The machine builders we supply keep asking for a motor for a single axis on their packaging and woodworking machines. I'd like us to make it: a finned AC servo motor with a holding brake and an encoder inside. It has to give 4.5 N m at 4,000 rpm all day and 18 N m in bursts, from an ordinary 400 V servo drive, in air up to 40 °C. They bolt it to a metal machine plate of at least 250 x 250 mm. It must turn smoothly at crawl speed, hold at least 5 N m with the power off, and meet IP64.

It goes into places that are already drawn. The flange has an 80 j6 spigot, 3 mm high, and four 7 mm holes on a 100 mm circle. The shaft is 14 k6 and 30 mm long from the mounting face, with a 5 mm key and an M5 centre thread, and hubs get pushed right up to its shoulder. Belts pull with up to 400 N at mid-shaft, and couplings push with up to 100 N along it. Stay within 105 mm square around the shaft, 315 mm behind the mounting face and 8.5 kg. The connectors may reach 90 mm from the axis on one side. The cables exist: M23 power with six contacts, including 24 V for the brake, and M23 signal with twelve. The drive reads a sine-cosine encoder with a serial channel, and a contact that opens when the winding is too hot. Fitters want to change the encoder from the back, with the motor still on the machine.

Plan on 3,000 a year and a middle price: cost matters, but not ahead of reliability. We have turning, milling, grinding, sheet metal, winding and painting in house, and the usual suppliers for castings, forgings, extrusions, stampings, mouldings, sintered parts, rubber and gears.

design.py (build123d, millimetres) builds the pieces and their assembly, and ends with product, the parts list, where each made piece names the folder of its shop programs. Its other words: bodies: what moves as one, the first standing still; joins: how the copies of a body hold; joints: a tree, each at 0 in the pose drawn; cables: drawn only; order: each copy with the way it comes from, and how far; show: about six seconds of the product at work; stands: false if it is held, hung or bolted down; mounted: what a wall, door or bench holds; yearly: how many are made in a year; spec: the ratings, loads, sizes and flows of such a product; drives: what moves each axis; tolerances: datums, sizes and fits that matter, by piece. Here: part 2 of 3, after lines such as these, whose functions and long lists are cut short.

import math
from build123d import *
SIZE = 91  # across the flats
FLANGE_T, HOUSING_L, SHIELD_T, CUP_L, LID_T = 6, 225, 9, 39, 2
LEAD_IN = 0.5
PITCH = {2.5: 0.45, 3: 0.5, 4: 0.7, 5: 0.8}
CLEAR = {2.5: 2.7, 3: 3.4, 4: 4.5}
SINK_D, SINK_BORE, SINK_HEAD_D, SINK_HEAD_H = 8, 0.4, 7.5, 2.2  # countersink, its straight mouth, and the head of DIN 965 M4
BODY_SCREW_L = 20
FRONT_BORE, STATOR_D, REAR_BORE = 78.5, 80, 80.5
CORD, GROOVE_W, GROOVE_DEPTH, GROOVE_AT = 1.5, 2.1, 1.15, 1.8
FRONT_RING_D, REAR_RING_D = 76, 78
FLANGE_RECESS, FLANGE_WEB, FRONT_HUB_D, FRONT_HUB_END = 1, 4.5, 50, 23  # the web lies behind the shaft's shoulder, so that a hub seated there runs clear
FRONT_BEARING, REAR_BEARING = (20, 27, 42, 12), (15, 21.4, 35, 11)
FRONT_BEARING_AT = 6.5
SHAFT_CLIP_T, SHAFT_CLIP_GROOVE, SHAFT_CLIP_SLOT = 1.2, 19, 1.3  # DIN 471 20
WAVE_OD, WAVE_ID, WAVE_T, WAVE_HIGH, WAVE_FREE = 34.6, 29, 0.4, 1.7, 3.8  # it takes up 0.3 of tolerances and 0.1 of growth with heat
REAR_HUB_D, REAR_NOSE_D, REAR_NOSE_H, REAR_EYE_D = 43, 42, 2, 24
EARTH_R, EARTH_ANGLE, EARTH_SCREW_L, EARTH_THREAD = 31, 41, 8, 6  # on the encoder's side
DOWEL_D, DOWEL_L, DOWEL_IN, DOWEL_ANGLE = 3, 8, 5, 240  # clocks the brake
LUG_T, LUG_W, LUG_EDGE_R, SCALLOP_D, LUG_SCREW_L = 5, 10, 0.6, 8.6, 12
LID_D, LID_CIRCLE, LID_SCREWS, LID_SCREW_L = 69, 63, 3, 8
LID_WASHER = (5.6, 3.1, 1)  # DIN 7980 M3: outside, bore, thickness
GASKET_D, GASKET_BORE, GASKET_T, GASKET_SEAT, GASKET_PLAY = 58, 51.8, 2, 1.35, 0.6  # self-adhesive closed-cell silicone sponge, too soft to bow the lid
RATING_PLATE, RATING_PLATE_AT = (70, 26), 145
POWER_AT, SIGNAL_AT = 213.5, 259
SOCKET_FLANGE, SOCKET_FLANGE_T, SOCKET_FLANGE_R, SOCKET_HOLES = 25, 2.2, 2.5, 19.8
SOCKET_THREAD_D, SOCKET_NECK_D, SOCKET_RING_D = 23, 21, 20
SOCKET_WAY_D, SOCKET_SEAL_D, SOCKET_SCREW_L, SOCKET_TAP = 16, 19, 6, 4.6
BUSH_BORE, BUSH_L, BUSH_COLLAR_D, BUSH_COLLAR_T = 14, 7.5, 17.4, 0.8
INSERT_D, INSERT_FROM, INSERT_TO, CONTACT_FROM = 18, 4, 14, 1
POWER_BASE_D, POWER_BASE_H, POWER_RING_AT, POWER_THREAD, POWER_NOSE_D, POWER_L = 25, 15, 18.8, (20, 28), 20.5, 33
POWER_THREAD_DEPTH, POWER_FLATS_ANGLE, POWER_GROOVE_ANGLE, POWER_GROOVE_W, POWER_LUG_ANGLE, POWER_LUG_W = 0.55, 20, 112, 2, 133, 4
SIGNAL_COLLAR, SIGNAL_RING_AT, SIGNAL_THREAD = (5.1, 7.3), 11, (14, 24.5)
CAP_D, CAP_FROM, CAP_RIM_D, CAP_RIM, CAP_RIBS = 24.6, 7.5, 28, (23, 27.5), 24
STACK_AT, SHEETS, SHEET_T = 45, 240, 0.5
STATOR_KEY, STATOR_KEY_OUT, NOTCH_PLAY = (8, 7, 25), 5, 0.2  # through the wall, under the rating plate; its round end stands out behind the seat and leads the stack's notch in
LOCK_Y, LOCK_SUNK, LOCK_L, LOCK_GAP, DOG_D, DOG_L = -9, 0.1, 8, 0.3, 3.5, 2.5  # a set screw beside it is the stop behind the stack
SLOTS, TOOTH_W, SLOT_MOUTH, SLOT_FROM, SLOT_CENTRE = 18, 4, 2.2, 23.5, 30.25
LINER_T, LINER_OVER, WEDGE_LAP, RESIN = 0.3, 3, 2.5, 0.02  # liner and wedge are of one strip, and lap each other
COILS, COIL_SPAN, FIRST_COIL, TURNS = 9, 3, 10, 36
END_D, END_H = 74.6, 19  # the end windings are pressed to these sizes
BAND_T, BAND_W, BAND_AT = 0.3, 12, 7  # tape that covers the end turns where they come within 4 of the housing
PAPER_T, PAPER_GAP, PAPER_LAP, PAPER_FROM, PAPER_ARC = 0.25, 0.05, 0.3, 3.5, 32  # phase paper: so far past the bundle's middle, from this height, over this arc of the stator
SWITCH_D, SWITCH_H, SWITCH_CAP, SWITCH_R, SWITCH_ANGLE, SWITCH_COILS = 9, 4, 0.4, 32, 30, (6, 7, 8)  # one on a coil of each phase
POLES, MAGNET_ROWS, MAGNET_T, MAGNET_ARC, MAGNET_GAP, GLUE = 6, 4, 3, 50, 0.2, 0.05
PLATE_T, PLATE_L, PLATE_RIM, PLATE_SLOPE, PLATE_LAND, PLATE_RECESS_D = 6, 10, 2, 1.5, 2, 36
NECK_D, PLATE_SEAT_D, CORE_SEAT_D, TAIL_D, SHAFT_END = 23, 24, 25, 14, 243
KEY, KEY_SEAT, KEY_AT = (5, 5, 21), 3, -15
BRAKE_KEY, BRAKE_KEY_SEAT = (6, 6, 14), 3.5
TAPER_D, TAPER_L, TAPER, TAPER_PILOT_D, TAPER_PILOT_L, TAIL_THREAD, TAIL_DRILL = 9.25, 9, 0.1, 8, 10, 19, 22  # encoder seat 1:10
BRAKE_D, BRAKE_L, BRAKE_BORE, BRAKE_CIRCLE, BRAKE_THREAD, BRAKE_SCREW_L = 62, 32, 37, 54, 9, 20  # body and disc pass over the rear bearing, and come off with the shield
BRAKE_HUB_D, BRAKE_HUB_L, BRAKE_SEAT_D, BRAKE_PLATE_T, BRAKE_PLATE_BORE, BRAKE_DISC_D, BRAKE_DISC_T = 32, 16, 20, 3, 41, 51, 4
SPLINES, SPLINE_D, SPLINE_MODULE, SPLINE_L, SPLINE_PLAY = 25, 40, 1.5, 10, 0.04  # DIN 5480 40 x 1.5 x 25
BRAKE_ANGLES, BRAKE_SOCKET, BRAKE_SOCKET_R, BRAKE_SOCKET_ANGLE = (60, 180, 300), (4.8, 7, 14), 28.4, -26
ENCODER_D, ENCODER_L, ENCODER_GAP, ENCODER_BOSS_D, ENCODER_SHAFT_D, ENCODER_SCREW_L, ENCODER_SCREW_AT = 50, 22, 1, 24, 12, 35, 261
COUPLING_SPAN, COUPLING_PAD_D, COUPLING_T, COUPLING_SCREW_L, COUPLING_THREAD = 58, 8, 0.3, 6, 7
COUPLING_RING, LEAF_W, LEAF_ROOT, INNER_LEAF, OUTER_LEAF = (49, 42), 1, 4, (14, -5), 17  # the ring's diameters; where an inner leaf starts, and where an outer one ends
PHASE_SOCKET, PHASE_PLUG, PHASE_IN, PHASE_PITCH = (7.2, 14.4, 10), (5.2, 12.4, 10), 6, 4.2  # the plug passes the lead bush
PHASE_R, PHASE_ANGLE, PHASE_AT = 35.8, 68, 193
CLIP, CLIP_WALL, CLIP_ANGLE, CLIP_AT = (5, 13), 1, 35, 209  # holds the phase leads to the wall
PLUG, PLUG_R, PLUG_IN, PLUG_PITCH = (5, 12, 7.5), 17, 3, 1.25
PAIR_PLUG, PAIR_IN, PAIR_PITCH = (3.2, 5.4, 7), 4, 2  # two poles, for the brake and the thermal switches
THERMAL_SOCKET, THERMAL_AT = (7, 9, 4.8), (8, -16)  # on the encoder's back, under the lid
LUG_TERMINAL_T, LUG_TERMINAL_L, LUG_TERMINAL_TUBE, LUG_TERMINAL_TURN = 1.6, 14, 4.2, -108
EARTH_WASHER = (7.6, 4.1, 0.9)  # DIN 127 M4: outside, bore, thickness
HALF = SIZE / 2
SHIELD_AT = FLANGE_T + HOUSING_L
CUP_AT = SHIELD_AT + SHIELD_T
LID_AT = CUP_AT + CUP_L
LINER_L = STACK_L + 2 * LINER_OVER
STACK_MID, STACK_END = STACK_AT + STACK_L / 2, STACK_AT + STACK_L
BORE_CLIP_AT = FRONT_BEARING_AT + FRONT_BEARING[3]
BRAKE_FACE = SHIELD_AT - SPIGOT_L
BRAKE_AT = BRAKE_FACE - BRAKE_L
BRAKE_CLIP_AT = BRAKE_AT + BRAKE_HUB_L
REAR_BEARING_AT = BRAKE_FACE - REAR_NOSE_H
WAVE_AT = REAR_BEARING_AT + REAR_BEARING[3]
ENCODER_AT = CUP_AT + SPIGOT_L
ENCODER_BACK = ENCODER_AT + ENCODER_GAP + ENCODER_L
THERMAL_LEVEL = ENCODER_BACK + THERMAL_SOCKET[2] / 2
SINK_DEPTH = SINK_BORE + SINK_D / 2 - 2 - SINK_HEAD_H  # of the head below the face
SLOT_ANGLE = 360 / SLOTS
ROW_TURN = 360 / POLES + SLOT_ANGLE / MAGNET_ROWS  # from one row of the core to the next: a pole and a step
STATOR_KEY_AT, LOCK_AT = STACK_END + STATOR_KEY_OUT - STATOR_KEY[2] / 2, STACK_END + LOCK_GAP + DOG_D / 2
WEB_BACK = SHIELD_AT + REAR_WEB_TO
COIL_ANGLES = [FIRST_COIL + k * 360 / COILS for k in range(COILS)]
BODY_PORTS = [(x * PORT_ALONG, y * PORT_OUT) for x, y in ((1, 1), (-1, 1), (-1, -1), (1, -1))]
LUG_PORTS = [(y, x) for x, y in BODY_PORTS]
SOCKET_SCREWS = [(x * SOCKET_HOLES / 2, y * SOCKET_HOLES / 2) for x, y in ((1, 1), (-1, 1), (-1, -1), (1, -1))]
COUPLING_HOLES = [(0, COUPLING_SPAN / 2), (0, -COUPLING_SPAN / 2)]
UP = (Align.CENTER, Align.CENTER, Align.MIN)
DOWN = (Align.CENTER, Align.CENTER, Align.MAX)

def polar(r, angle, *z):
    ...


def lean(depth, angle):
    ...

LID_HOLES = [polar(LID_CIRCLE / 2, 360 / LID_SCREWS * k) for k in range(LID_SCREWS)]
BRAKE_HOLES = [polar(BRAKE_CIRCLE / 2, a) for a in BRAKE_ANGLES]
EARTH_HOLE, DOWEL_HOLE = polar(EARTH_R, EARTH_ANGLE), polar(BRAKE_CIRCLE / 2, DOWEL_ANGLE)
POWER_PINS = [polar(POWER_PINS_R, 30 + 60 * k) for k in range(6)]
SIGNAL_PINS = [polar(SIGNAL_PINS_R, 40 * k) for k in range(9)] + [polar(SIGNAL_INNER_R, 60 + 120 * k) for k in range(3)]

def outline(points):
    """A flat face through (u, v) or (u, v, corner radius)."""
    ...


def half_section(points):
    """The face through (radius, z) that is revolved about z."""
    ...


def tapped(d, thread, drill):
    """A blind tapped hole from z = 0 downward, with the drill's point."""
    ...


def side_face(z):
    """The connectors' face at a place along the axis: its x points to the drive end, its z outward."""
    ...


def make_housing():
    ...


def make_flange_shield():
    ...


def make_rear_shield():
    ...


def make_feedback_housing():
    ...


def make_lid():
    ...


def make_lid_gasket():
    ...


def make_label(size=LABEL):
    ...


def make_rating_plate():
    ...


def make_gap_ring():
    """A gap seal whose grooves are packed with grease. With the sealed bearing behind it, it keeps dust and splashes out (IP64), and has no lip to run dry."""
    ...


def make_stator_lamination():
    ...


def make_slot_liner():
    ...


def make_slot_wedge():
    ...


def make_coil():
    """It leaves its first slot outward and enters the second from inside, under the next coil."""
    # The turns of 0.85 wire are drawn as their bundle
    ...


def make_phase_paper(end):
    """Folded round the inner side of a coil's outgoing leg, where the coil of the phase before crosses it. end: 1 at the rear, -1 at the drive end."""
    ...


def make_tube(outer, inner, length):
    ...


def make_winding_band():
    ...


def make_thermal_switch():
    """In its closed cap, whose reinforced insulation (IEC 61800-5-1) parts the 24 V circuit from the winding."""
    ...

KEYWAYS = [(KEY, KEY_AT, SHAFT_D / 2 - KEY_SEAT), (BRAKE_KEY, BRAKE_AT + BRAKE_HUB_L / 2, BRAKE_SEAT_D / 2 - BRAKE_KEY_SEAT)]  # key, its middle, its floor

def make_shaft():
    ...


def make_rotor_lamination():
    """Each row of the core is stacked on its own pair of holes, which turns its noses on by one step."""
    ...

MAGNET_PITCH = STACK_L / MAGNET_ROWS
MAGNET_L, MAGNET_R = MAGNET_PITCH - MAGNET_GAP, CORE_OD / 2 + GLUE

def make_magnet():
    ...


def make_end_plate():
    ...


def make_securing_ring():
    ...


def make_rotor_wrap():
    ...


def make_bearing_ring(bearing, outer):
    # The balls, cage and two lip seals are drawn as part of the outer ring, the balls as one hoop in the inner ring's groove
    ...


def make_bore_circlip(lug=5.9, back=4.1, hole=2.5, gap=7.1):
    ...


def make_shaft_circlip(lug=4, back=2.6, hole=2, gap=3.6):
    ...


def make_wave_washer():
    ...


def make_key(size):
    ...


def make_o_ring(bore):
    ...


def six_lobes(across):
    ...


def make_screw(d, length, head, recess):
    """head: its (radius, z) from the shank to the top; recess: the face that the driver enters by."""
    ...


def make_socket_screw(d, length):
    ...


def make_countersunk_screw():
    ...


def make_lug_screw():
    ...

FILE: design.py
def make_connector_screw():
    return make_screw(2.5, SOCKET_SCREW_L, [(1.25, 0), (2.25, 0), (2.25, 1.85, 0.7), (1.3, 1.85)], six_lobes(2.4))


def make_stator_screw():
    """z = 0 is its top."""
    shoulder = DOG_L - LOCK_L
    with BuildPart() as screw:
        revolve(half_section([(0, -LOCK_L), (DOG_D / 2, -LOCK_L), (DOG_D / 2, shoulder), (2, shoulder), (2.5, shoulder + 0.5), (2.5, -0.4), (2.1, 0), (0, 0)]), Axis.Z)
        with BuildSketch():
            RegularPolygon(1.25, 6, major_radius=False)
        extrude(amount=-3, mode=Mode.SUBTRACT)
    return screw.part


def plug_outline(width, depth):
    """Keyed by one cut corner."""
    x, y, key = width / 2, depth / 2, 0.3 * min(width, depth)
    return outline([(-x, -y), (x, -y), (x, y), (key - x, y), (-x, y - key)])


def make_plug(size):
    """z = 0 is its nose."""
    with BuildPart() as plug:
        extrude(plug_outline(*size[:2]), size[2], dir=(0, 0, 1))
    return plug.part


BRAKE_PLUG_PLACE = Location(polar(BRAKE_SOCKET_R, BRAKE_SOCKET_ANGLE, BRAKE_L + BRAKE_SOCKET[2] - PAIR_IN), BRAKE_SOCKET_ANGLE)


def make_brake_body():
    """Coil body, armature plate and counter plate, shut by a spacer ring round the disc; the socket stands on its back. z = 0 is the counter plate's outer face."""
    rim, plate, room, armature = BRAKE_D / 2, BRAKE_PLATE_BORE / 2, BRAKE_DISC_D / 2 + 1, BRAKE_PLATE_T + BRAKE_DISC_T
    coil, recess, floor = armature + BRAKE_PLATE_T + 2 * LEAD_IN, REAR_NOSE_D / 2, BRAKE_L - REAR_NOSE_H - LEAD_IN
    with BuildPart() as body:
        revolve(half_section([
            (plate + LEAD_IN, 0), (rim - 2 * LEAD_IN, 0), (rim, 2 * LEAD_IN), (rim, BRAKE_L), (recess + LEAD_IN, BRAKE_L), (recess, BRAKE_L - LEAD_IN), (recess, floor), (BRAKE_BORE / 2, floor),
            (BRAKE_BORE / 2, coil + 2 * LEAD_IN), (plate, coil), (plate, armature), (room, armature), (room, BRAKE_PLATE_T), (plate, BRAKE_PLATE_T), (plate, LEAD_IN)]), Axis.Z)
        with Locations(*[(*p, BRAKE_L) for p in BRAKE_HOLES]):
            add(tapped(4, BRAKE_THREAD, BRAKE_THREAD + 2), mode=Mode.SUBTRACT)
        with Locations((*DOWEL_HOLE, BRAKE_L)):
            CounterSinkHole(DOWEL_D / 2 + 0.05, DOWEL_D / 2 + LEAD_IN, DOWEL_L - DOWEL_IN + 1, 90)
        with Locations(BRAKE_PLUG_PLACE):
            with Locations((0, 0, PAIR_IN)):
                Box(*BRAKE_SOCKET, align=DOWN)
            add(make_plug(PAIR_PLUG), mode=Mode.SUBTRACT)
    return body.part


def splines(root, tip, play):
    """The hub's teeth, wider by play; their involute flanks are drawn straight"""
    pitch = SPLINES * SPLINE_MODULE / 2
    half = lambda d: math.degrees((math.pi * SPLINE_MODULE / 4 + play / 2 - lean(d / 2 - pitch, 30)) / pitch)
    return outline([polar(d / 2, 360 / SPLINES * k + side * half(d)) for k in range(SPLINES) for d, side in ((root, -1), (tip, -1), (tip, 1), (root, 1))])


def make_brake_hub():
    """Keyed to the shaft; its cone and the teeth's chamfer lead the disc on."""
    root, tip = SPLINE_D - 2.2 * SPLINE_MODULE, SPLINE_D - 0.2 * SPLINE_MODULE
    with BuildPart() as hub:
        extrude(splines(root, tip, 0), BRAKE_HUB_L)
        revolve(half_section([(0, 0), (SPLINE_D / 2, 0), (SPLINE_D / 2, SPLINE_L - SPLINE_MODULE), (root / 2 - LEAD_IN, SPLINE_L), (BRAKE_HUB_D / 2, BRAKE_HUB_L), (0, BRAKE_HUB_L)]), Axis.Z, mode=Mode.INTERSECT)
        with Locations(Rot(X=180)):
            CounterSinkHole(BRAKE_SEAT_D / 2, BRAKE_SEAT_D / 2 + LEAD_IN, BRAKE_HUB_L, 90)
        Box(BRAKE_KEY[0], BRAKE_SEAT_D / 2 + 2.8, BRAKE_HUB_L, align=(Align.CENTER, Align.MIN, Align.MIN), mode=Mode.SUBTRACT)
    return hub.part


def make_brake_disc():
    """Lined on both faces, it slides on the hub's splines. It is drawn released, with 0.1 of air on each side."""
    with BuildPart() as disc:
        with BuildSketch(Plane.XY.offset(BRAKE_PLATE_T + BRAKE_DISC_T / 2)):
            Circle(BRAKE_DISC_D / 2)
            add(splines(SPLINE_D - 2 * SPLINE_MODULE, SPLINE_D, SPLINE_PLAY), mode=Mode.SUBTRACT)
        extrude(amount=BRAKE_DISC_T / 2 - 0.1, both=True)
    return disc.part


def spring_plate():
    """A ring hangs on two leaves along x from the screws, and the encoder on two leaves along y from the ring.

    It is stiff only in torsion: 0.4 along the axis takes under 1 N and 250 MPa, 0.03 of run-out 2 N and 110 MPa."""
    (outer, inner), (x, y), top = COUPLING_RING, INNER_LEAF, COUPLING_SPAN / 2
    with BuildSketch() as plate:
        add(outline([(-OUTER_LEAF, top + LEAF_W / 2), (-OUTER_LEAF - LEAF_ROOT, top + LEAF_W / 2, LEAF_W), (-outer / 2 + LEAF_W, 0), (0, 0), (-COUPLING_PAD_D, outer / 2 - 2 * LEAF_W), (-OUTER_LEAF, top - 3 * LEAF_W)]))
        with Locations((0, top)):
            Rectangle(OUTER_LEAF, LEAF_W, align=(Align.MAX, Align.CENTER))
            Circle(COUPLING_PAD_D / 2)
            Circle(CLEAR[3] / 2, mode=Mode.SUBTRACT)
        mirror(about=Plane.XZ)
        Circle(outer / 2)
        Circle(inner / 2, mode=Mode.SUBTRACT)
        Circle(ENCODER_BOSS_D / 2)
        with Locations((0, y)):
            Rectangle(2 * x + LEAF_W, LEAF_ROOT, align=(Align.CENTER, Align.MAX))
            with GridLocations(2 * x, 0, 2, 1):
                Rectangle(LEAF_W, math.sqrt((inner / 2 + LEAF_W) ** 2 - x**2) - y, align=(Align.CENTER, Align.MIN))
    return plate.sketch


def make_encoder_body():
    """With its spring plate, which lies on z = 0, and the socket in its back."""
    back = ENCODER_GAP + ENCODER_L
    with BuildPart() as body:
        revolve(half_section([(0, 0), (ENCODER_BOSS_D / 2, 0), (ENCODER_BOSS_D / 2, ENCODER_GAP), (ENCODER_D / 2, ENCODER_GAP), (ENCODER_D / 2, back, 1), (0, back)]), Axis.Z)
        extrude(spring_plate(), COUPLING_T, dir=(0, 0, 1))
        Hole(ENCODER_SHAFT_D / 2 + 0.05)
        with Locations((0, PLUG_R, back - PLUG_IN)):
            add(make_plug(PLUG), mode=Mode.SUBTRACT)
    return body.part


def make_encoder_shaft():
    """z = 0 is the mouth of the motor shaft's taper."""
    end, seat = ENCODER_BACK - SHAFT_END - 1, ENCODER_SCREW_AT - SHAFT_END
    with BuildPart() as shaft:
        revolve(half_section([(CLEAR[4] / 2, -TAPER_L), ((TAPER_D - TAPER * TAPER_L) / 2, -TAPER_L), ((TAPER_D + TAPER) / 2, 1), (ENCODER_SHAFT_D / 2, 1), (ENCODER_SHAFT_D / 2, end),
                              (4, end), (4, seat), (CLEAR[4] / 2, seat)]), Axis.Z)
    return shaft.part


THERMAL_PLUG_PLACE = Pos(0, THERMAL_SOCKET[1] / 2 - PAIR_IN) * Rot(-90, 0, 90)  # it enters its socket along -y


def make_thermal_socket():
    with BuildPart() as socket:
        Box(*THERMAL_SOCKET)
        with Locations(THERMAL_PLUG_PLACE):
            add(make_plug(PAIR_PLUG), mode=Mode.SUBTRACT)
    return socket.part


PHASE_PLUG_PLACE = Pos(PHASE_R, 0, PHASE_SOCKET[2] - PHASE_IN)


def make_phase_socket():
    """z is the motor's axis. Its pad is bonded to the housing's bore, and it opens to the rear."""
    depth, width, length = PHASE_SOCKET
    with BuildPart() as socket:
        with BuildSketch():
            with Locations((PHASE_R - depth / 2, 0)):
                Rectangle(2 * depth, width, align=(Align.MIN, Align.CENTER))
            Circle(REAR_BORE / 2 - RESIN, mode=Mode.INTERSECT)
        extrude(amount=length)
        with Locations(PHASE_PLUG_PLACE):
            add(make_plug(PHASE_PLUG), mode=Mode.SUBTRACT)
    return socket.part


def make_lead_clip():
    """z is the motor's axis. A hook on a pad, open to the rear; the leads are pushed in past its lip."""
    (width, length), pad, arm = CLIP, REAR_BORE / 2 - RESIN, PHASE_R - 2
    with BuildPart() as clip:
        revolve(half_section([(pad, 0), (pad, length), (pad - 2 * CLIP_WALL, length), (pad - 2 * CLIP_WALL, CLIP_WALL), (arm, CLIP_WALL), (arm, length - 2 * CLIP_WALL),
                              (pad - 4 * CLIP_WALL, length - 1.5 * CLIP_WALL), (arm, length), (arm - CLIP_WALL, length), (arm - CLIP_WALL, 0)]), Axis.Z)
        Box(SIZE, width, length, align=(Align.MIN, Align.CENTER, Align.MIN), mode=Mode.INTERSECT)
    return clip.part


def make_earth_terminal(palm=8, barrel=7):
    tube = LUG_TERMINAL_TUBE
    with BuildPart() as lug:
        with BuildSketch():
            Circle(palm / 2)
            with Locations((palm / 4, 0)):
                Rectangle(palm / 2 + 0.2, palm)
            Circle(2.15, mode=Mode.SUBTRACT)
        extrude(amount=LUG_TERMINAL_T)
        with BuildSketch(Plane.YZ.offset(palm / 2)), Locations((0, LUG_TERMINAL_T / 2)):
            RectangleRounded(palm, LUG_TERMINAL_T, 0.3)
        with BuildSketch(Plane.YZ.offset(LUG_TERMINAL_L - barrel)), Locations((0, tube / 2)):
            RectangleRounded(tube, tube, tube / 2 - 0.02)
        loft()
        with Locations(Location((LUG_TERMINAL_L, 0, tube / 2), (0, 90, 0))):
            Cylinder(tube / 2, barrel, align=DOWN)
            Cylinder(1.3, barrel, align=DOWN, mode=Mode.SUBTRACT)
    return lug.part


def make_lock_washer(size):
    with BuildPart() as washer:
        add(make_tube(*size))
        Box(size[0], 0.4, size[2], align=(Align.MAX, Align.CENTER, Align.MIN), mode=Mode.SUBTRACT)
    return washer.part


def make_dowel():
    with BuildPart() as dowel:
        Cylinder(DOWEL_D / 2, DOWEL_L, align=UP)
        chamfer(dowel.edges().filter_by(GeomType.CIRCLE), 0.3)
    return dowel.part


def make_lead_bush():
    """Lines a connector's hole; its collar lies on the body, under the connector's flange."""
    bore, outside, collar = BUSH_BORE / 2, SOCKET_WAY_D / 2, BUSH_COLLAR_D / 2
    with BuildPart() as bush:
        revolve(half_section([(bore, -BUSH_L, 0.6), (outside, -BUSH_L, 0.3), (outside, 0), (collar, 0), (collar, BUSH_COLLAR_T), (bore, BUSH_COLLAR_T)]), Axis.Z)
    return bush.part


def socket_flange():
    with BuildPart() as flange:
        with BuildSketch():
            RectangleRounded(SOCKET_FLANGE, SOCKET_FLANGE, SOCKET_FLANGE_R)
            Circle(SOCKET_WAY_D / 2, mode=Mode.SUBTRACT)
            with Locations(*SOCKET_SCREWS):
                Circle(CLEAR[2.5] / 2, mode=Mode.SUBTRACT)
        extrude(amount=SOCKET_FLANGE_T)
        Cylinder(BUSH_COLLAR_D / 2 + 0.1, BUSH_COLLAR_T + 0.2, align=UP, mode=Mode.SUBTRACT)
        add(make_tube(SOCKET_SEAL_D + 2 * GROOVE_W - 0.4, SOCKET_SEAL_D - 0.4, GROOVE_DEPTH), mode=Mode.SUBTRACT)
    return flange.part


def ring_groove(at):
    """(radius, z) of the groove for the O-ring behind a socket's thread."""
    rim, floor = SOCKET_THREAD_D / 2 - 0.5, SOCKET_THREAD_D / 2 - GROOVE_DEPTH
    return [(rim, at - GROOVE_W / 2), (floor, at - GROOVE_W / 2), (floor, at + GROOVE_W / 2), (rim, at + GROOVE_W / 2)]


def make_power_base():
    with BuildPart() as base:
        revolve(half_section([(SOCKET_WAY_D / 2, SOCKET_FLANGE_T), (POWER_BASE_D / 2 - 0.05, SOCKET_FLANGE_T), (POWER_BASE_D / 2 - 0.05, POWER_BASE_H, 0.5), (SOCKET_NECK_D / 2, POWER_BASE_H),
                              (SOCKET_NECK_D / 2, INSERT_FROM), (SOCKET_WAY_D / 2, INSERT_FROM)]), Axis.Z)
        with Locations(*SOCKET_SCREWS):
            Cylinder(2.6, POWER_BASE_H, align=UP, mode=Mode.SUBTRACT)  # room for the screws' heads
        with Locations(Rot(Z=150)), Locations((POWER_BASE_D / 2 - 0.2, 0, 8.5)):
            Box(0.8, 0.6, 8.5)  # coding mark
        with Locations(Location((0, POWER_BASE_D / 2, 5.5), (-90, 0, 0))):
            Hole(1.5, 0.8)  # locking pin of the barrel
        add(socket_flange())
    return base.part


def make_power_barrel():
    start, end = POWER_THREAD
    crest, rim, nose = SOCKET_THREAD_D / 2, SOCKET_THREAD_D / 2 - 0.5, POWER_NOSE_D / 2
    ridges = [(crest - depth, turn + z) for turn in range(start, end) for depth, z in ((POWER_THREAD_DEPTH, 0.1), (0, 0.42), (0, 0.58), (POWER_THREAD_DEPTH, 0.9))]  # M23 x 1 as rings
    with BuildPart() as barrel:
        revolve(half_section([*ridges, (nose, end), (nose, POWER_L - 0.3), (nose - 0.3, POWER_L), (INSERT_D / 2, POWER_L), (INSERT_D / 2, INSERT_FROM), (SOCKET_NECK_D / 2, INSERT_FROM),
                              (SOCKET_NECK_D / 2, POWER_RING_AT - 2), (rim, POWER_RING_AT - 2), *ring_groove(POWER_RING_AT)]), Axis.Z)
        with Locations((0, 0, start)):
            with PolarLocations(nose + 0.1, 2, POWER_FLATS_ANGLE):
                Box(2, SOCKET_THREAD_D, end - start, align=(Align.MIN, Align.CENTER, Align.MIN), mode=Mode.SUBTRACT)  # flats and grooves for the quick-lock plug
            with PolarLocations(nose + 0.1, 2, POWER_GROOVE_ANGLE):
                Box(2, POWER_GROOVE_W, end - start, align=(Align.MIN, Align.CENTER, Align.MIN), mode=Mode.SUBTRACT)
        with Locations((0, 0, POWER_BASE_H)), PolarLocations(rim - 0.2, 2, POWER_LUG_ANGLE):
            Box(1, POWER_LUG_W, POWER_RING_AT - 2 - POWER_BASE_H, align=(Align.MAX, Align.CENTER, Align.MIN))  # lugs that bear on the base
    return barrel.part


def make_signal_shell():
    start, end = SIGNAL_THREAD
    with BuildPart() as shell:
        with BuildSketch(Plane.XY.offset(SIGNAL_COLLAR[0])):
            RegularPolygon(SOCKET_THREAD_D / 2, 8, major_radius=False, rotation=22.5)
            Circle(INSERT_D / 2, mode=Mode.SUBTRACT)
        extrude(amount=SIGNAL_COLLAR[1] - SIGNAL_COLLAR[0])
        revolve(half_section([(SOCKET_WAY_D / 2, SOCKET_FLANGE_T), (SOCKET_NECK_D / 2, SOCKET_FLANGE_T), (SOCKET_NECK_D / 2, SIGNAL_COLLAR[1]), (SOCKET_THREAD_D / 2 - 0.5, SIGNAL_COLLAR[1]), *ring_groove(SIGNAL_RING_AT),
                              (SOCKET_THREAD_D / 2 - 0.5, start - 0.5), (SOCKET_THREAD_D / 2, start), (SOCKET_THREAD_D / 2, end), (INSERT_D / 2, end), (INSERT_D / 2, INSERT_FROM), (SOCKET_WAY_D / 2, INSERT_FROM)]), Axis.Z)
        add(socket_flange())
    return shell.part


def make_insert(pins, d):
    with BuildPart() as insert:
        with BuildSketch(Plane.XY.offset(INSERT_FROM)):
            Circle(INSERT_D / 2)
            with Locations(*pins):
                Circle(d / 2, mode=Mode.SUBTRACT)
        extrude(amount=INSERT_TO - INSERT_FROM)
    return insert.part


def make_contact(pin, barrel, end):
    with BuildPart() as contact:
        revolve(half_section([(0, CONTACT_FROM), (barrel / 2, CONTACT_FROM), (barrel / 2, INSERT_TO), (pin / 2, INSERT_TO), (pin / 2, end, 0.4 * pin), (0, end)]), Axis.Z)
    return contact.part


def make_cap():
    with BuildPart() as cap:
        with BuildSketch(Plane.XY.offset(CAP_RIM[0])):
            Circle(CAP_RIM_D / 2)
            with PolarLocations(CAP_RIM_D / 2 + 0.5, CAP_RIBS):
                Circle(1, mode=Mode.SUBTRACT)
        extrude(amount=CAP_RIM[1] - CAP_RIM[0])
        with Locations((0, 0, CAP_FROM)):
            Cylinder(CAP_D / 2, CAP_RIM[0] - CAP_FROM, align=UP)
            Cylinder(SOCKET_THREAD_D / 2, SIGNAL_THREAD[1] - CAP_FROM, align=UP, mode=Mode.SUBTRACT)
    return cap.part


# ---------------------------------------------------------------- Assembly

MOTOR = Location((0, 0, HALF), (90, 0, 0))


def at(z, spot=(0, 0), turn=0):
    return MOTOR * Location((*spot, z), (0, 0, turn))


def facing_front(z, spot=(0, 0), turn=0):
    return at(z, spot, turn) * Rot(X=180)


def on_side(z, out=0, spot=(0, 0)):
    return MOTOR * side_face(z) * Pos(*spot, out)


def in_keyway(middle, floor):
    return MOTOR * Plane((0, floor, middle), (0, 0, 1), (0, 1, 0)).location


if __name__ == "__main__":
    stator_sheet, rotor_sheet, liner, wedge, coil, magnet = make_stator_lamination(), make_rotor_lamination(), make_slot_liner(), make_slot_wedge(), make_coil(), make_magnet()
    band, end_plate, securing_ring, shaft_clip = make_winding_band(), make_end_plate(), make_securing_ring(), make_shaft_circlip()
    body_screw, lug_screw, connector_screw = make_countersunk_screw(), make_lug_screw(), make_connector_screw()
    lid_screw, brake_screw, coupling_screw = make_socket_screw(3, LID_SCREW_L), make_socket_screw(4, BRAKE_SCREW_L), make_socket_screw(3, COUPLING_SCREW_L)
    rear_ring, flange_ring, barrel_ring = make_o_ring(REAR_RING_D), make_o_ring(SOCKET_SEAL_D), make_o_ring(SOCKET_RING_D)
    power_contact, signal_contact, bush = make_contact(2, 3, 28), make_contact(1, 1.8, 21), make_lead_bush()
    front_paper, rear_paper, switch, lid_washer = make_phase_paper(-1), make_phase_paper(1), make_thermal_switch(), make_lock_washer(LID_WASHER)
    groove = GROOVE_AT + GROOVE_W / 2
    assembly = Compound(children=[
        at(FLANGE_T) * make_housing(),  # Finned housing-1
        at(0) * make_flange_shield(),  # Flange shield-1
        at(SHIELD_AT) * make_rear_shield(),  # Rear shield-1
        at(CUP_AT) * make_feedback_housing(),  # Feedback housing-1
        at(LID_AT) * make_lid(),  # Lid-1
        at(LID_AT - GASKET_SEAT) * make_lid_gasket(),  # Lid gasket-1
        at(LID_AT + LID_T) * make_label(),  # Warning label-1
        on_side(RATING_PLATE_AT) * make_rating_plate(),  # Rating plate-1
        at(FLANGE_RECESS) * make_gap_ring(),  # Gap ring-1
        *[facing_front(SINK_DEPTH, p) * body_screw for p in BODY_PORTS],  # Shield screw
        *[at(CUP_AT - SINK_DEPTH, p) * body_screw for p in BODY_PORTS],  # Shield screw
        *[at(CUP_AT + LUG_T, p) * lug_screw for p in LUG_PORTS],  # Lug screw
        *[at(LID_AT + LID_T, p, -90) * lid_washer for p in LID_HOLES],  # Lid washer
        *[at(LID_AT + LID_T + LID_WASHER[2], p) * lid_screw for p in LID_HOLES],  # Lid screw
        at(FLANGE_T + groove) * make_o_ring(FRONT_RING_D),  # Front O-ring-1
        *[at(z) * rear_ring for z in (SHIELD_AT - groove, CUP_AT + groove)],  # Rear O-ring
        *[at(STACK_AT + k * SHEET_T) * stator_sheet for k in range(SHEETS)],  # Stator lamination

        *[at(STACK_MID, turn=FIRST_COIL + k * SLOT_ANGLE) * liner for k in range(SLOTS)],  # Slot liner
        *[at(STACK_MID, turn=FIRST_COIL + k * SLOT_ANGLE) * wedge for k in range(SLOTS)],  # Slot wedge
        *[at(STACK_MID, turn=angle) * coil for angle in COIL_ANGLES],  # Coil
        *[at(STACK_MID, turn=angle) * front_paper for angle in COIL_ANGLES],  # Front phase paper
        *[at(STACK_MID, turn=angle) * rear_paper for angle in COIL_ANGLES],  # Rear phase paper
        *[place * band for place in (facing_front(STACK_AT - BAND_AT), at(STACK_END + BAND_AT))],  # Winding band
        *[at(STACK_END + END_H + RESIN, polar(SWITCH_R, COIL_ANGLES[k] + SWITCH_ANGLE)) * switch for k in SWITCH_COILS],  # Thermal switch
        on_side(STATOR_KEY_AT, -LOCK_SUNK - STATOR_KEY[1]) * make_key(STATOR_KEY),  # Stator key-1
        on_side(LOCK_AT, -LOCK_SUNK, (0, LOCK_Y)) * make_stator_screw(),  # Stator screw-1
        at(PHASE_AT, turn=PHASE_ANGLE) * make_phase_socket(),  # Phase socket-1
        at(PHASE_AT, turn=PHASE_ANGLE) * PHASE_PLUG_PLACE * make_plug(PHASE_PLUG),  # Phase plug-1
        at(CLIP_AT, turn=CLIP_ANGLE) * make_lead_clip(),  # Lead clip-1
        at(0) * make_shaft(),  # Shaft-1
        *[at(STACK_AT + k * SHEET_T, turn=k * MAGNET_ROWS // SHEETS * ROW_TURN) * rotor_sheet for k in range(SHEETS)],  # Rotor lamination
        *[at(STACK_AT + row * MAGNET_PITCH + MAGNET_GAP / 2, turn=pole * 360 / POLES + row * SLOT_ANGLE / MAGNET_ROWS) * magnet for row in range(MAGNET_ROWS) for pole in range(POLES)],  # Magnet
        *[place * end_plate for place in (facing_front(STACK_AT), at(STACK_END))],  # End plate
        at(STACK_MID) * make_rotor_wrap(),  # Rotor wrap-1
        *[place * securing_ring for place in (facing_front(STACK_AT - PLATE_L), at(STACK_END + PLATE_L))],  # Securing ring
        in_keyway(*KEYWAYS[0][1:]) * make_key(KEY),  # Output key-1
        in_keyway(*KEYWAYS[1][1:]) * make_key(BRAKE_KEY),  # Brake key-1
        at(FRONT_BEARING_AT) * make_bearing_ring(FRONT_BEARING, True),  # Front bearing outer ring-1
        at(FRONT_BEARING_AT) * make_bearing_ring(FRONT_BEARING, False),  # Front bearing inner ring-1
        at(REAR_BEARING_AT) * make_bearing_ring(REAR_BEARING, True),  # Rear bearing outer ring-1
        at(REAR_BEARING_AT) * make_bearing_ring(REAR_BEARING, False),  # Rear bearing inner ring-1
        at(BORE_CLIP_AT) * make_bore_circlip(),  # Bore circlip-1
        *[at(z) * shaft_clip for z in (FRONT_BEARING_AT - SHAFT_CLIP_T, BRAKE_CLIP_AT)],  # Shaft circlip
        at(WAVE_AT) * make_wave_washer(),  # Wave washer-1
        at(BRAKE_AT) * make_brake_body(),  # Brake body-1
        at(BRAKE_AT) * make_brake_disc(),  # Brake disc-1
        at(BRAKE_AT) * make_brake_hub(),  # Brake hub-1
        at(BRAKE_FACE + DOWEL_IN - DOWEL_L, DOWEL_HOLE) * make_dowel(),  # Brake dowel-1
        *[at(WEB_BACK, p) * brake_screw for p in BRAKE_HOLES],  # Brake screw
        at(BRAKE_AT) * BRAKE_PLUG_PLACE * make_plug(PAIR_PLUG),  # Brake plug-1
        at(WEB_BACK, EARTH_HOLE, EARTH_ANGLE + LUG_TERMINAL_TURN) * make_earth_terminal(),  # Earth terminal-1
        at(WEB_BACK + LUG_TERMINAL_T, EARTH_HOLE) * make_lock_washer(EARTH_WASHER),  # Earth washer-1
        at(WEB_BACK + LUG_TERMINAL_T + EARTH_WASHER[2], EARTH_HOLE) * make_socket_screw(4, EARTH_SCREW_L),  # Earth screw-1
        at(ENCODER_AT) * make_encoder_body(),  # Encoder body-1
        at(SHAFT_END) * make_encoder_shaft(),  # Encoder shaft-1
        at(ENCODER_SCREW_AT) * make_socket_screw(4, ENCODER_SCREW_L),  # Encoder screw-1
        *[at(ENCODER_AT + COUPLING_T, p) * coupling_screw for p in COUPLING_HOLES],  # Spring plate screw
        at(ENCODER_BACK - PLUG_IN, (0, PLUG_R)) * make_plug(PLUG),  # Encoder plug-1
        at(THERMAL_LEVEL, THERMAL_AT) * make_thermal_socket(),  # Thermal socket-1
        at(THERMAL_LEVEL, THERMAL_AT) * THERMAL_PLUG_PLACE * make_plug(PAIR_PLUG),  # Thermal plug-1
        *[on_side(z) * bush for z in (POWER_AT, SIGNAL_AT)],  # Lead bush
        on_side(POWER_AT) * make_power_base(),  # Power connector base-1
        on_side(POWER_AT) * make_power_barrel(),  # Power connector barrel-1
        on_side(POWER_AT) * make_insert(POWER_PINS, 3),  # Power connector insert-1
        *[on_side(POWER_AT, 0, p) * power_contact for p in POWER_PINS],  # Power connector contact
        on_side(SIGNAL_AT) * make_signal_shell(),  # Signal connector shell-1
        on_side(SIGNAL_AT) * make_insert(SIGNAL_PINS, 1.8),  # Signal connector insert-1
        *[on_side(SIGNAL_AT, 0, p) * signal_contact for p in SIGNAL_PINS],  # Signal connector contact
        *[on_side(z, GROOVE_DEPTH / 2) * flange_ring for z in (POWER_AT, SIGNAL_AT)],  # Flange O-ring
        *[on_side(z, out) * barrel_ring for z, out in ((POWER_AT, POWER_RING_AT), (SIGNAL_AT, SIGNAL_RING_AT))],  # Barrel O-ring
        *[on_side(z, SOCKET_FLANGE_T, p) * connector_screw for z in (POWER_AT, SIGNAL_AT) for p in SOCKET_SCREWS],  # Connector screw
        on_side(SIGNAL_AT) * make_cap(),  # Protective cap-1
    ])


# ---------------------------------------------------------------- Product


def world(point):
    return [round(v, 3) for v in (MOTOR * Pos(*point)).position]


def copies(name, count, first=1):
    return [f"{name}-{k}" for k in range(first, first + count)]


def made(folder, material, finish):
    return {"folder": folder, "material": material, "finish": finish}


def bought(name, material, finish, grams, **more):
    return {"bought": name, "material": material, "finish": finish, "grams": grams, **more}


def thread(male, d, start, end, pitch=None):
    return {"male": male, "d": d, "pitch": pitch or PITCH[d], "from": list(start), "to": list(end)}


def wire(d, finish, *corners):
    """A lead through corners in the motor's frame, bent to a little over three diameters."""
    path = Wire(FilletPolyline(*corners, radius=3.3 * d).edges())
    count = math.ceil(path.length / (2 * d))
    spots = [(path.position_at(k / count), path.tangent_at(k / count)) for k in range(count + 1)]
    return {"d": d, "finish": finish, "through": [["frame", world(p), [round(v, 3) for v in (t.X, -t.Z, t.Y)]] for p, t in spots]}


def from_pin(z, pin, radius):
    """From a contact's crimp barrel straight in, to the ring-shaped room at that radius."""
    return [(x, pin[1], z - pin[0]) for x in (HALF + CONTACT_FROM, radius)]


def on_coil(k, angle, radius, height):
    return polar(radius, COIL_ANGLES[k] + angle, STACK_END + height)


def on_switch(k, side, out=0):
    """Where a lead leaves the switch on coil k, to one side along the end winding, and so much further on."""
    return tuple((Rot(Z=COIL_ANGLES[k] + SWITCH_ANGLE) * Pos(SWITCH_R, side * (SWITCH_D / 2 + SWITCH_CAP + out), SWITCH_LEVEL)).position)


def on_phase_pole(pole, z):
    return tuple((Rot(Z=PHASE_ANGLE) * Pos(PHASE_R, (pole - 1) * PHASE_PITCH, z)).position)


def on_brake_pole(y, height):
    """So high above the back of the brake's plug."""
    return tuple((Pos(0, 0, BRAKE_AT) * BRAKE_PLUG_PLACE * Pos(0, y, PAIR_PLUG[2] + height)).position)


COIL_START, COIL_FINISH, LINK_H = (18, 34.6, 18.6), (45, 28.3, 18.4), 25  # where a coil's wire comes out, and the height of the links
SWITCH_LEVEL, SWITCH_TOP = STACK_END + END_H + SWITCH_CAP + SWITCH_H / 2, END_H + SWITCH_H + 2 * SWITCH_CAP
PHASE_PLUG_END = PHASE_AT + PHASE_SOCKET[2] - PHASE_IN + PHASE_PLUG[2]
PHASE_LEADS = [("black", 215.5, 213, 7.2), ("blue", 218, 215.7, 3), ("red", 220.5, 218.4, 7.2)]  # U, V, W: colour, where it turns behind the plug and passes the clip, and how far before the socket it turns
EARTH_BARREL = Pos(*EARTH_HOLE, WEB_BACK + LUG_TERMINAL_TUBE / 2) * Rot(Z=EARTH_ANGLE + LUG_TERMINAL_TURN)
BRAKE_LEADS = [("white", 5, -8, -1, 6.5), ("brown", 4, -10.5, 1, 4.5)]  # colour, contact, the angle at which it passes the crescent, its pole, and the height of its loop
PLUG_WIRE_AT = ENCODER_BACK + 2.2
ENCODER_POLES = [PLUG_R + (k - 3.5) * PLUG_PITCH for k in range(8)]
ENCODER_LEADS = [  # colour, contact, and the radii at which it turns behind the contact and at the encoder's back: supply, 0 V, sine, cosine and data
    ("red", 0, 30, 28), ("blue", 10, 34, 32), ("white", 9, 34, 28), ("brown", 5, 29, 31), ("#e8a0b4", 4, 29, 34), ("black", 2, 29, 28), ("grey", 3, 33, 29), ("green", 1, 28, 33)]
THERMAL_POLES, THERMAL_LEADS = (PAIR_PITCH / 2, -PAIR_PITCH / 2), [(6, 32, 35), (7, 28, 33)]
THERMAL_ENDS = [(SWITCH_COILS[-1], -34), (SWITCH_COILS[0], -37)]  # of the chain of switches: coil, and the angle at which the lead passes the crescent
THERMAL_PLUG_END = THERMAL_AT[1] + THERMAL_SOCKET[1] / 2 - PAIR_IN + PAIR_PLUG[2]
FRONT, REAR, RIGHT, TOP = [0, 1, 0], [0, -1, 0], [1, 0, 0], [0, 0, 1]
BLACK = "#34343a matt paint"
BRAKE = "spring-applied servo holding brake 6 N m, 24 V 16 W, 62 x 32, clear bore 37, with keyed socket"
ENCODER = "sine-cosine motor encoder 1024 periods with serial channel, 7 to 12 V 0.1 A, 120 C, 50 x 22, taper 1:10, with two-axis leaf coupling"
BEARING_GRADE = "C3, FKM seals, polyurea grease for 160 C"
LAMINATE = "aramid paper laminate NMN"
POWER = "M23 power flange connector, straight, 6 pins, 630 V 28 A, IP67"
SIGNAL = "M23 signal flange connector, straight, 12 pins, 160 V 7 A, IP67"
STATOR_SHEETS, ROTOR_SHEETS = copies("Stator lamination", SHEETS), copies("Rotor lamination", SHEETS)
LINERS, WEDGES, WINDING, MAGNETS = copies("Slot liner", SLOTS), copies("Slot wedge", SLOTS), copies("Coil", COILS), copies("Magnet", POLES * MAGNET_ROWS)
PAPERS, SWITCHES = [copies(f"{end} phase paper", COILS) for end in ("Front", "Rear")], copies("Thermal switch", len(SWITCH_COILS))
POWER_PARTS = ["Power connector base-1", "Power connector barrel-1", "Power connector insert-1", *copies("Power connector contact", len(POWER_PINS))]
SIGNAL_PARTS = ["Signal connector shell-1", "Signal connector insert-1", *copies("Signal connector contact", len(SIGNAL_PINS))]


def put(names, way=None, travel=None, **more):
    return {"put": [names] if isinstance(names, str) else names, **({"from": way, "travel": travel} if way else {}), **more}


def outward(angle):
    x, y = polar(1, angle)
    return [round(x, 4), 0, round(y, 4)]


product = {
    "name": "Finned AC servo motor, 4.5 N m at 4000 rpm, with holding brake and encoder",
    "yearly": 3000,
    "pieces": {
        "Finned housing": made("finned_housing", "aluminium 6063-T6", BLACK),
        "Flange shield": made("flange_shield", "aluminium A380", BLACK),
        "Rear shield": made("rear_shield", "aluminium A380", BLACK),
        "Feedback housing": made("feedback_housing", "aluminium A380", BLACK),
        "Lid": made("lid", "aluminium 5052-H32", BLACK),
        "Lid gasket": made("lid_gasket", "foam", "black rubber"),
        "Warning label": made("warning_label", "PET", "white plastic"),
        "Rating plate": made("rating_plate", "PET", "light grey plastic"),
        "Gap ring": made("gap_ring", "aluminium 6061-T6", "aluminium"),
        "Stator lamination": made("stator_lamination", "electrical steel M400-50A", "steel"),
        "Shaft": made("shaft", "steel C45", "bright steel"),
        "Rotor lamination": made("rotor_lamination", "electrical steel M400-50A", "steel"),
        "End plate": made("end_plate", "aluminium 6061-T6", "aluminium"),
        "Securing ring": made("securing_ring", "aluminium 6061-T6", "aluminium"),
        "Coil": bought(f"enamelled copper winding wire 0.85 mm, grade 2, class H, {TURNS} turns, 13 m", "copper", "copper", 68),
        "Slot liner": bought(f"slot insulation, {LAMINATE} {LINER_T} mm, class H 180 C, creased and cut to {LINER_L:g}", "aramid laminate", "#efe6c8 plastic", 0.9),
        "Slot wedge": bought(f"formed slot wedge, {LAMINATE} {LINER_T} mm, class H 180 C, cut to {LINER_L:g}", "aramid laminate", "#efe6c8 plastic", 0.3),
        **{f"{end} phase paper": bought(f"phase insulation tape, {LAMINATE} 12 x {PAPER_T}, class H 180 C", "aramid laminate", "#efe6c8 plastic", 0.1, flexible=True) for end in ("Front", "Rear")},
        "Winding band": bought("glass cloth insulating tape 12 x 0.3, class H", "glass fibre", "#e6dcc0 plastic", 1.2),
        "Rotor wrap": bought("glass banding tape 0.3 mm with epoxy, class H", "glass fibre", "#c9b26b plastic", 10),
        "Magnet": bought(f"neodymium arc magnet N42SH, R{MAGNET_R + MAGNET_T:g} x R{MAGNET_R:g} x {MAGNET_L:g} +-0.05, {MAGNET_ARC} degrees, radially oriented, supplied unmagnetised", "NdFeB", "nickel", 11.8),
        "Thermal switch": bought("winding thermal switch 145 C, opens when hot, 250 V 2.5 A, in a double aramid and polyimide cap with sleeved leads, reinforced insulation to a 600 V winding, tested at 4 kV", "steel in an aramid cap", "#d8d2c0 plastic", 1.4),
        "Front bearing outer ring": bought(f"BEARING 6004-2RS {BEARING_GRADE}", "bearing steel 100Cr6", "bright steel", 48),
        "Front bearing inner ring": bought(f"BEARING 6004-2RS {BEARING_GRADE}", "bearing steel 100Cr6", "bright steel", 21),
        "Rear bearing outer ring": bought(f"BEARING 6202-2RS {BEARING_GRADE}", "bearing steel 100Cr6", "bright steel", 32),
        "Rear bearing inner ring": bought(f"BEARING 6202-2RS {BEARING_GRADE}", "bearing steel 100Cr6", "bright steel", 13),
        "Bore circlip": bought("bore circlip DIN 472 42 x 1.75, groove 44.5 x 1.85", "spring steel", "blackened spring steel", 5.4),
        "Shaft circlip": bought("shaft circlip DIN 471 20 x 1.2, groove 19 x 1.3", "spring steel", "blackened spring steel", 1.3),
        "Wave washer": bought(f"wave spring washer for bearing 6202, {WAVE_OD} x {WAVE_ID} x {WAVE_T}, free height {WAVE_FREE}, 60 N at {WAVE_HIGH}", "spring steel", "bright steel", 0.9, flexible=True),
        "Output key": bought("parallel key DIN6885 A 5 x 5 x 21, steel C45", "steel C45", "bright steel", 3.9),
        "Brake key": bought("parallel key DIN6885 A 6 x 6 x 14, steel C45", "steel C45", "bright steel", 3.6),
        "Stator key": bought("parallel key DIN6885 A 8 x 7 x 25, steel C45", "steel C45", "bright steel", 10.2),
        "Brake body": bought(BRAKE, "mild steel S235", "zinc steel", 390, threads=[thread(False, 4, (*p, BRAKE_L), (*p, BRAKE_L - BRAKE_THREAD)) for p in BRAKE_HOLES]),
        "Brake disc": bought(BRAKE, "steel disc with linings", "blackened steel", 16),
        "Brake hub": bought("splined brake hub DIN 5480 40 x 1.5 x 25, bore 20 H7 with keyway, 16 long", "steel C45", "blackened steel", 90),
        "Brake dowel": {"bought": f"ISO2338 {DOWEL_D}x{DOWEL_L}"},
        "Brake plug": bought("keyed crimp plug, 2 poles, 2 mm pitch, 125 V 2 A", "PA6-GF30 V0", "black plastic", 0.2),
        "Phase socket": bought("keyed wire-to-wire socket, 3 poles, 4.2 mm pitch, 600 V 20 A, 150 C, with bonding pad", "PPS-GF40", "#6b4a2c plastic", 2),
        "Phase plug": bought("keyed crimp plug, 3 poles, 4.2 mm pitch, 600 V 20 A, 150 C", "PPS-GF40", "#6b4a2c plastic", 1.5),
        "Lead clip": bought("wire clip with bonding pad, 13 x 5, 150 C", "PPS-GF40", "black plastic", 0.3),
        "Encoder body": bought(ENCODER, "aluminium", "aluminium", 100),
        "Encoder shaft": bought(ENCODER, "stainless steel 303", "stainless steel", 19),
        "Encoder plug": bought("keyed crimp plug, 8 poles, 1.25 mm pitch, 50 V 1 A", "PA6-GF30 V0", "white plastic", 0.5),
        "Thermal socket": bought("keyed wire-to-wire socket, 2 poles, 2 mm pitch, 125 V 2 A, with adhesive pad", "PA6-GF30 V0", "white plastic", 0.3),
        "Thermal plug": bought("keyed crimp plug, 2 poles, 2 mm pitch, 125 V 2 A", "PA6-GF30 V0", "white plastic", 0.2),
        "Power connector base": bought(POWER, "zinc", BLACK, 19),
        "Power connector barrel": bought(POWER, "brass", "nickel", 26),
        "Power connector insert": bought(POWER, "PA6-GF30 V0", "#e07820 plastic", 3),
        "Power connector contact": bought(POWER, "brass", "gold", 1.1),
        "Signal connector shell": bought(SIGNAL, "zinc", BLACK, 27, threads=[thread(True, SOCKET_THREAD_D, (0, 0, SIGNAL_THREAD[0]), (0, 0, SIGNAL_THREAD[1]), 1)]),
        "Signal connector insert": bought(SIGNAL, "PA6-GF30 V0", "black plastic", 3),
        "Signal connector contact": bought(SIGNAL, "brass", "gold", 0.3),
        "Protective cap": bought("protective screw cap M23 x 1", "PA6", "#383a46 plastic", 3.5, threads=[thread(False, SOCKET_THREAD_D, (0, 0, CAP_FROM), (0, 0, SIGNAL_THREAD[1]), 1)]),
        "Earth terminal": bought("bare ring terminal 2.5 mm2, M4", "copper, tinned", "tin", 1.2),
        "Earth washer": bought("spring lock washer DIN 127 M4", "spring steel", "zinc steel", 0.2),
        "Lid washer": bought("spring lock washer DIN 7980 M3, captive on its screw", "spring steel", BLACK, 0.1),
        "Lead bush": bought(f"insulating collar bush for a {SOCKET_WAY_D} hole, bore {BUSH_BORE}, {BUSH_L} long", "PA6-GF30 V0", "black plastic", 0.4),
        "Front O-ring": {"bought": f"ORING {FRONT_RING_D}x{CORD}", "material": "rubber FKM"},
        "Rear O-ring": {"bought": f"ORING {REAR_RING_D}x{CORD}", "material": "rubber FKM"},
        "Flange O-ring": {"bought": f"ORING {SOCKET_SEAL_D}x{CORD}", "material": "rubber FKM"},
        "Barrel O-ring": {"bought": f"ORING {SOCKET_RING_D}x{CORD}", "material": "rubber FKM"},
        "Shield screw": bought(f"six-lobe countersunk screw DIN 965 M4x{BODY_SCREW_L}", "steel", BLACK, 2.1, threads=[thread(True, 4, (0, 0, -SINK_HEAD_H), (0, 0, -BODY_SCREW_L))]),
        "Lug screw": bought(f"six-lobe pan head screw ISO 14583 M4x{LUG_SCREW_L}", "steel", BLACK, 2, threads=[thread(True, 4, (0, 0, 0), (0, 0, -LUG_SCREW_L))]),
        "Connector screw": bought(f"six-lobe cheese head screw ISO 14580 M2.5x{SOCKET_SCREW_L}", "steel", BLACK, 0.4, threads=[thread(True, 2.5, (0, 0, 0), (0, 0, -SOCKET_SCREW_L))]),
        "Stator screw": bought(f"dog point set screw ISO 4028 M5x{LOCK_L}, with sealing threadlocker", "steel", "blackened steel", 0.8, threads=[thread(True, 5, (0, 0, 0), (0, 0, DOG_L - LOCK_L))]),
        "Lid screw": {"bought": f"ISO4762 M3x{LID_SCREW_L}", "finish": BLACK},
        "Spring plate screw": {"bought": f"ISO4762 M3x{COUPLING_SCREW_L}"},
        "Brake screw": {"bought": f"ISO4762 M4x{BRAKE_SCREW_L}"},
        "Earth screw": {"bought": f"ISO4762 M4x{EARTH_SCREW_L}"},
        "Encoder screw": {"bought": f"ISO4762 M4x{ENCODER_SCREW_L}"},
    },
    "bodies": {
        "frame": ["Finned housing-1"],
        "rotor": ["Shaft-1", *ROTOR_SHEETS, *MAGNETS, *copies("End plate", 2), "Rotor wrap-1", *copies("Securing ring", 2), "Output key-1", "Brake key-1", "Front bearing inner ring-1",
                  "Rear bearing inner ring-1", *copies("Shaft circlip", 2), "Brake hub-1", "Brake disc-1", "Encoder shaft-1", "Encoder screw-1"],
    },
    "joins": [
        *[[a, b, "weld"] for a, b in zip(STATOR_SHEETS, STATOR_SHEETS[1:])],
        *[[sheet, "Finned housing-1", "press"] for sheet in STATOR_SHEETS],
        *[[liner, STATOR_SHEETS[SHEETS // 2], "glue"] for liner in LINERS],
        *[[coil, part[(2 * k + side) % SLOTS], "glue"] for k, coil in enumerate(WINDING) for side in (0, COIL_SPAN) for part in (LINERS, WEDGES)],
        *[[band, coil, "glue"] for band in copies("Winding band", 2) for coil in WINDING],
        *[[paper, coil, "glue"] for papers in PAPERS for paper, coil in zip(papers, WINDING)],
        *[[switch, WINDING[k], "glue"] for switch, k in zip(SWITCHES, SWITCH_COILS)],
        *[[sheet, "Shaft-1", "press"] for sheet in ROTOR_SHEETS],
        *[[magnet, ROTOR_SHEETS[int((k // POLES + 0.5) * SHEETS / MAGNET_ROWS)], "glue"] for k, magnet in enumerate(MAGNETS)],
        *[[f"End plate-{k}", other, "press"] for k in (1, 2) for other in ("Shaft-1", f"Securing ring-{k}")],
        *[["Rotor wrap-1", part, "glue"] for part in (*MAGNETS, *copies("End plate", 2))],
        *[[ring, "Shaft-1", "press"] for ring in ("Front bearing inner ring-1", "Rear bearing inner ring-1")],
        *[[key, "Shaft-1", "press"] for key in ("Output key-1", "Brake key-1")],  # h9 in a P9 keyway, both drawn at the nominal width
        ["Stator key-1", "Finned housing-1", "press"],  # likewise
        ["Brake dowel-1", "Rear shield-1", "press"],
        *[[clip, "Shaft-1", "snap"] for clip in copies("Shaft circlip", 2)],
        ["Bore circlip-1", "Flange shield-1", "snap"],
        ["Gap ring-1", "Flange shield-1", "press"],
        ["Encoder plug-1", "Encoder body-1", "press"],  # the plugs hold by their contacts' grip and a friction latch
        ["Phase plug-1", "Phase socket-1", "press"],
        ["Brake plug-1", "Brake body-1", "press"],
        ["Thermal plug-1", "Thermal socket-1", "press"],
        ["Thermal socket-1", "Encoder body-1", "glue"],
        *[[part, "Finned housing-1", "glue"] for part in ("Phase socket-1", "Lead clip-1")],
        ["Lid gasket-1", "Feedback housing-1", "glue"],
        ["Warning label-1", "Lid-1", "glue"],
        ["Rating plate-1", "Finned housing-1", "glue"],
    ],
    "joints": [{"name": "shaft", "type": "hinge", "on": "frame", "moves": "rotor", "at": world((0, 0, FRONT_BEARING_AT + FRONT_BEARING[3] / 2)), "axis": FRONT}],
    "drives": [{"joint": "shaft", "by": ["Coil-1", "Magnet-1"], "rated": 4.5, "peak": 18, "speed": 24000, "brake": True}],
    # Supply, all from the drive in its cabinet, which holds the fuses and the overload protection, and whose stop circuit cuts the phases and the brake's 24 V:
    #   phases U, V, W: 400 V class inverter, 4.4 A rated and 18 A peak; power connector (28 A), 1.5 mm2 leads, keyed plug (20 A) on the housing's wall, three coils in series each, star point
    #   earth: power connector, 1.5 mm2, through the rear shield's crescent to a ring terminal on a locked screw of its own; the joint faces are bare
    #   brake: 24 V DC, 0.67 A from the drive's brake output; power connector, two leads of 0.5 mm2 insulated for 600 V, through the crescent to a keyed plug in the brake's back
    #   encoder: 7 to 12 V, 0.1 A, sine, cosine and data to the drive's feedback input; signal connector, eight wires of 0.08 mm2, keyed plug under the lid
    #   thermal switches, three in series: 24 V, 10 mA to the drive's temperature input; signal connector, keyed plug under the lid, two double-insulated leads through the crescent
    # Each connector is crimped and tested with its leads and plugs before it is fitted. The leads are drawn taut, without the service loops under the feedback housing
    "cables": [
        *[wire(2.2, f"{colour} plastic", *from_pin(POWER_AT, POWER_PINS[pole], 35.4), polar(36.6, CLIP_ANGLE, clip), on_phase_pole(pole, turn), on_phase_pole(pole, PHASE_PLUG_END))
          for pole, (colour, turn, clip, _) in enumerate(PHASE_LEADS)],  # U, V, W, to their plug
        *[wire(2.2, f"{colour} plastic", on_phase_pole(pole, PHASE_AT), on_phase_pole(pole, PHASE_AT - drop), on_coil(pole, COIL_START[0] + 6 * (1 - pole), 35.4, 20.5), on_coil(pole, *COIL_START))
          for pole, (colour, _, _, drop) in enumerate(PHASE_LEADS)],  # and on from its socket
        *[wire(1.5, "#d9c58a plastic", on_coil(k, *COIL_FINISH), on_coil(k, 57, 29.3, LINK_H), on_coil(k, 80, 31, LINK_H), on_coil(k, 103, 32.6, LINK_H), on_coil(k, 126, 34.2, LINK_H), on_coil(k + 3, *COIL_START))
          for k in range(COILS - 3)],  # from each coil to the next of its phase
        *[wire(1.5, "white plastic", on_coil(k, *COIL_FINISH), on_coil(k, 56, 26.5, LINK_H), on_coil(k, 74, 26.5, LINK_H), on_coil(k + 1, *COIL_FINISH)) for k in (COILS - 3, COILS - 2)],  # star point
        wire(2.2, "#9bc42c plastic", *from_pin(POWER_AT, POWER_PINS[3], 34), *[tuple((EARTH_BARREL * Pos(x, 0, 0)).position) for x in (LUG_TERMINAL_L + 8, LUG_TERMINAL_L - 6.5)]),  # earth
        *[wire(1.3, f"{colour} plastic", *from_pin(POWER_AT, POWER_PINS[pin], 33), polar(33.2, angle, BRAKE_FACE), polar(33.2, angle, on_brake_pole(0, loop)[2]),
               on_brake_pole(pole * PAIR_PITCH / 2, loop), on_brake_pole(pole * PAIR_PITCH / 2, 0)) for colour, pin, angle, pole, loop in BRAKE_LEADS],  # brake
        *[wire(1.2, "yellow plastic", *from_pin(SIGNAL_AT, SIGNAL_PINS[pin], turn), (down, THERMAL_PLUG_END - y + 0.5, THERMAL_LEVEL), (THERMAL_AT[0] + y, THERMAL_PLUG_END + 6 - y, THERMAL_LEVEL),
               (THERMAL_AT[0] + y, THERMAL_PLUG_END, THERMAL_LEVEL)) for y, (pin, turn, down) in zip(THERMAL_POLES, THERMAL_LEADS)],  # thermal switches, to their plug
        *[wire(1.2, "yellow plastic", (THERMAL_AT[0] + y, THERMAL_AT[1] - THERMAL_SOCKET[1] / 2, THERMAL_LEVEL), (THERMAL_AT[0] + y, y - 30, THERMAL_LEVEL), polar(31 - y, angle - 22, 259), polar(32.4, angle, 246),
               polar(32.4, angle, 224), polar(35.6, angle, 203), on_coil(k, SWITCH_ANGLE, 35.6, 30), on_coil(k, SWITCH_ANGLE, 35.6, SWITCH_TOP))
          for y, (k, angle) in zip(THERMAL_POLES, THERMAL_ENDS)],  # and on from its socket
        *[wire(1.2, "yellow plastic", on_switch(k, 1), on_switch(k, 1, 3), on_switch(k + 1, -1, 3), on_switch(k + 1, -1)) for k in SWITCH_COILS[:-1]],  # from switch to switch
        *[wire(0.8, f"{colour} plastic", *from_pin(SIGNAL_AT, SIGNAL_PINS[pin], turn), (math.sqrt(down**2 - y**2), y, PLUG_WIRE_AT), (PLUG[0] / 2, y, PLUG_WIRE_AT))
          for y, (colour, pin, turn, down) in zip(ENCODER_POLES, ENCODER_LEADS)],  # encoder
    ],
    "order": [  # every screw but the earth screw is set with medium-strength threadlocker
        put("Finned housing-1"),
        put("Stator key-1", RIGHT, 10),  # pressed in flush, with sealing compound
        {"group": "stator", "steps": [
            put(STATOR_SHEETS[0]),
            *[put(sheet, REAR, 2) for sheet in STATOR_SHEETS[1:]],
            put(LINERS, REAR, 130),
            put(WEDGES, REAR, 130),
            *[put(coil, in_place="wound") for coil in WINDING],  # wound on a former, and drawn in together with the wedges
            *[put(papers, in_place="wound") for papers in PAPERS],
            put(copies("Winding band", 2), in_place="wound"),
            put(SWITCHES, REAR, 10)]},  # the ends are then laced with polyester cord, and the stator is dipped in class F resin and cured; cord and resin are not drawn
        put("@stator", REAR, 215),  # coated with heat-conducting epoxy, it slides along the key into the housing at 180 C, with 0.2 of room
        put("Stator screw-1", RIGHT, 12),
        put(["Phase socket-1", "Lead clip-1"], REAR, 45),
        put("Lead bush-1", RIGHT, 10),
        {"group": "power connector", "steps": [put(POWER_PARTS), put("Flange O-ring-1", [-1, 0, 0], 5), put("Barrel O-ring-1", RIGHT, 20)]},
        put("@power connector", RIGHT, 10),  # its two plugs and its ring terminal go in first, through the bush, into the open housing
        put(copies("Connector screw", 4), RIGHT, 40),
        put("Phase plug-1", REAR, 40),
        {"group": "rotor", "steps": [
            put(ROTOR_SHEETS[0]),
            *[put(sheet, REAR, 2) for sheet in ROTOR_SHEETS[1:]],
            put("Shaft-1", FRONT, 200),  # pressed by its output shoulder into the core, which is clamped on its jig and 0.05 wider at 200 C
            put("End plate-1", FRONT, 80),
            *[put(magnet, outward(k % POLES * 360 / POLES + k // POLES * SLOT_ANGLE / MAGNET_ROWS + MAGNET_ARC / 2), 10) for k, magnet in enumerate(MAGNETS)],
            put("End plate-2", REAR, 80),
            put("Rotor wrap-1", in_place="wound"),
            put("Securing ring-1", FRONT, 75),
            put("Securing ring-2", REAR, 80),
            put("Brake key-1", TOP, 10),
            put("Brake hub-1", REAR, 55),
            put("Shaft circlip-2", REAR, 40),  # the rotor is then balanced to G 2.5 with putty in the end plates' recesses, and magnetised in a fixture to six poles, north and south in turn
            put(["Rear bearing outer ring-1", "Rear bearing inner ring-1"], REAR, 25)]},  # a puller has 12 of room before it
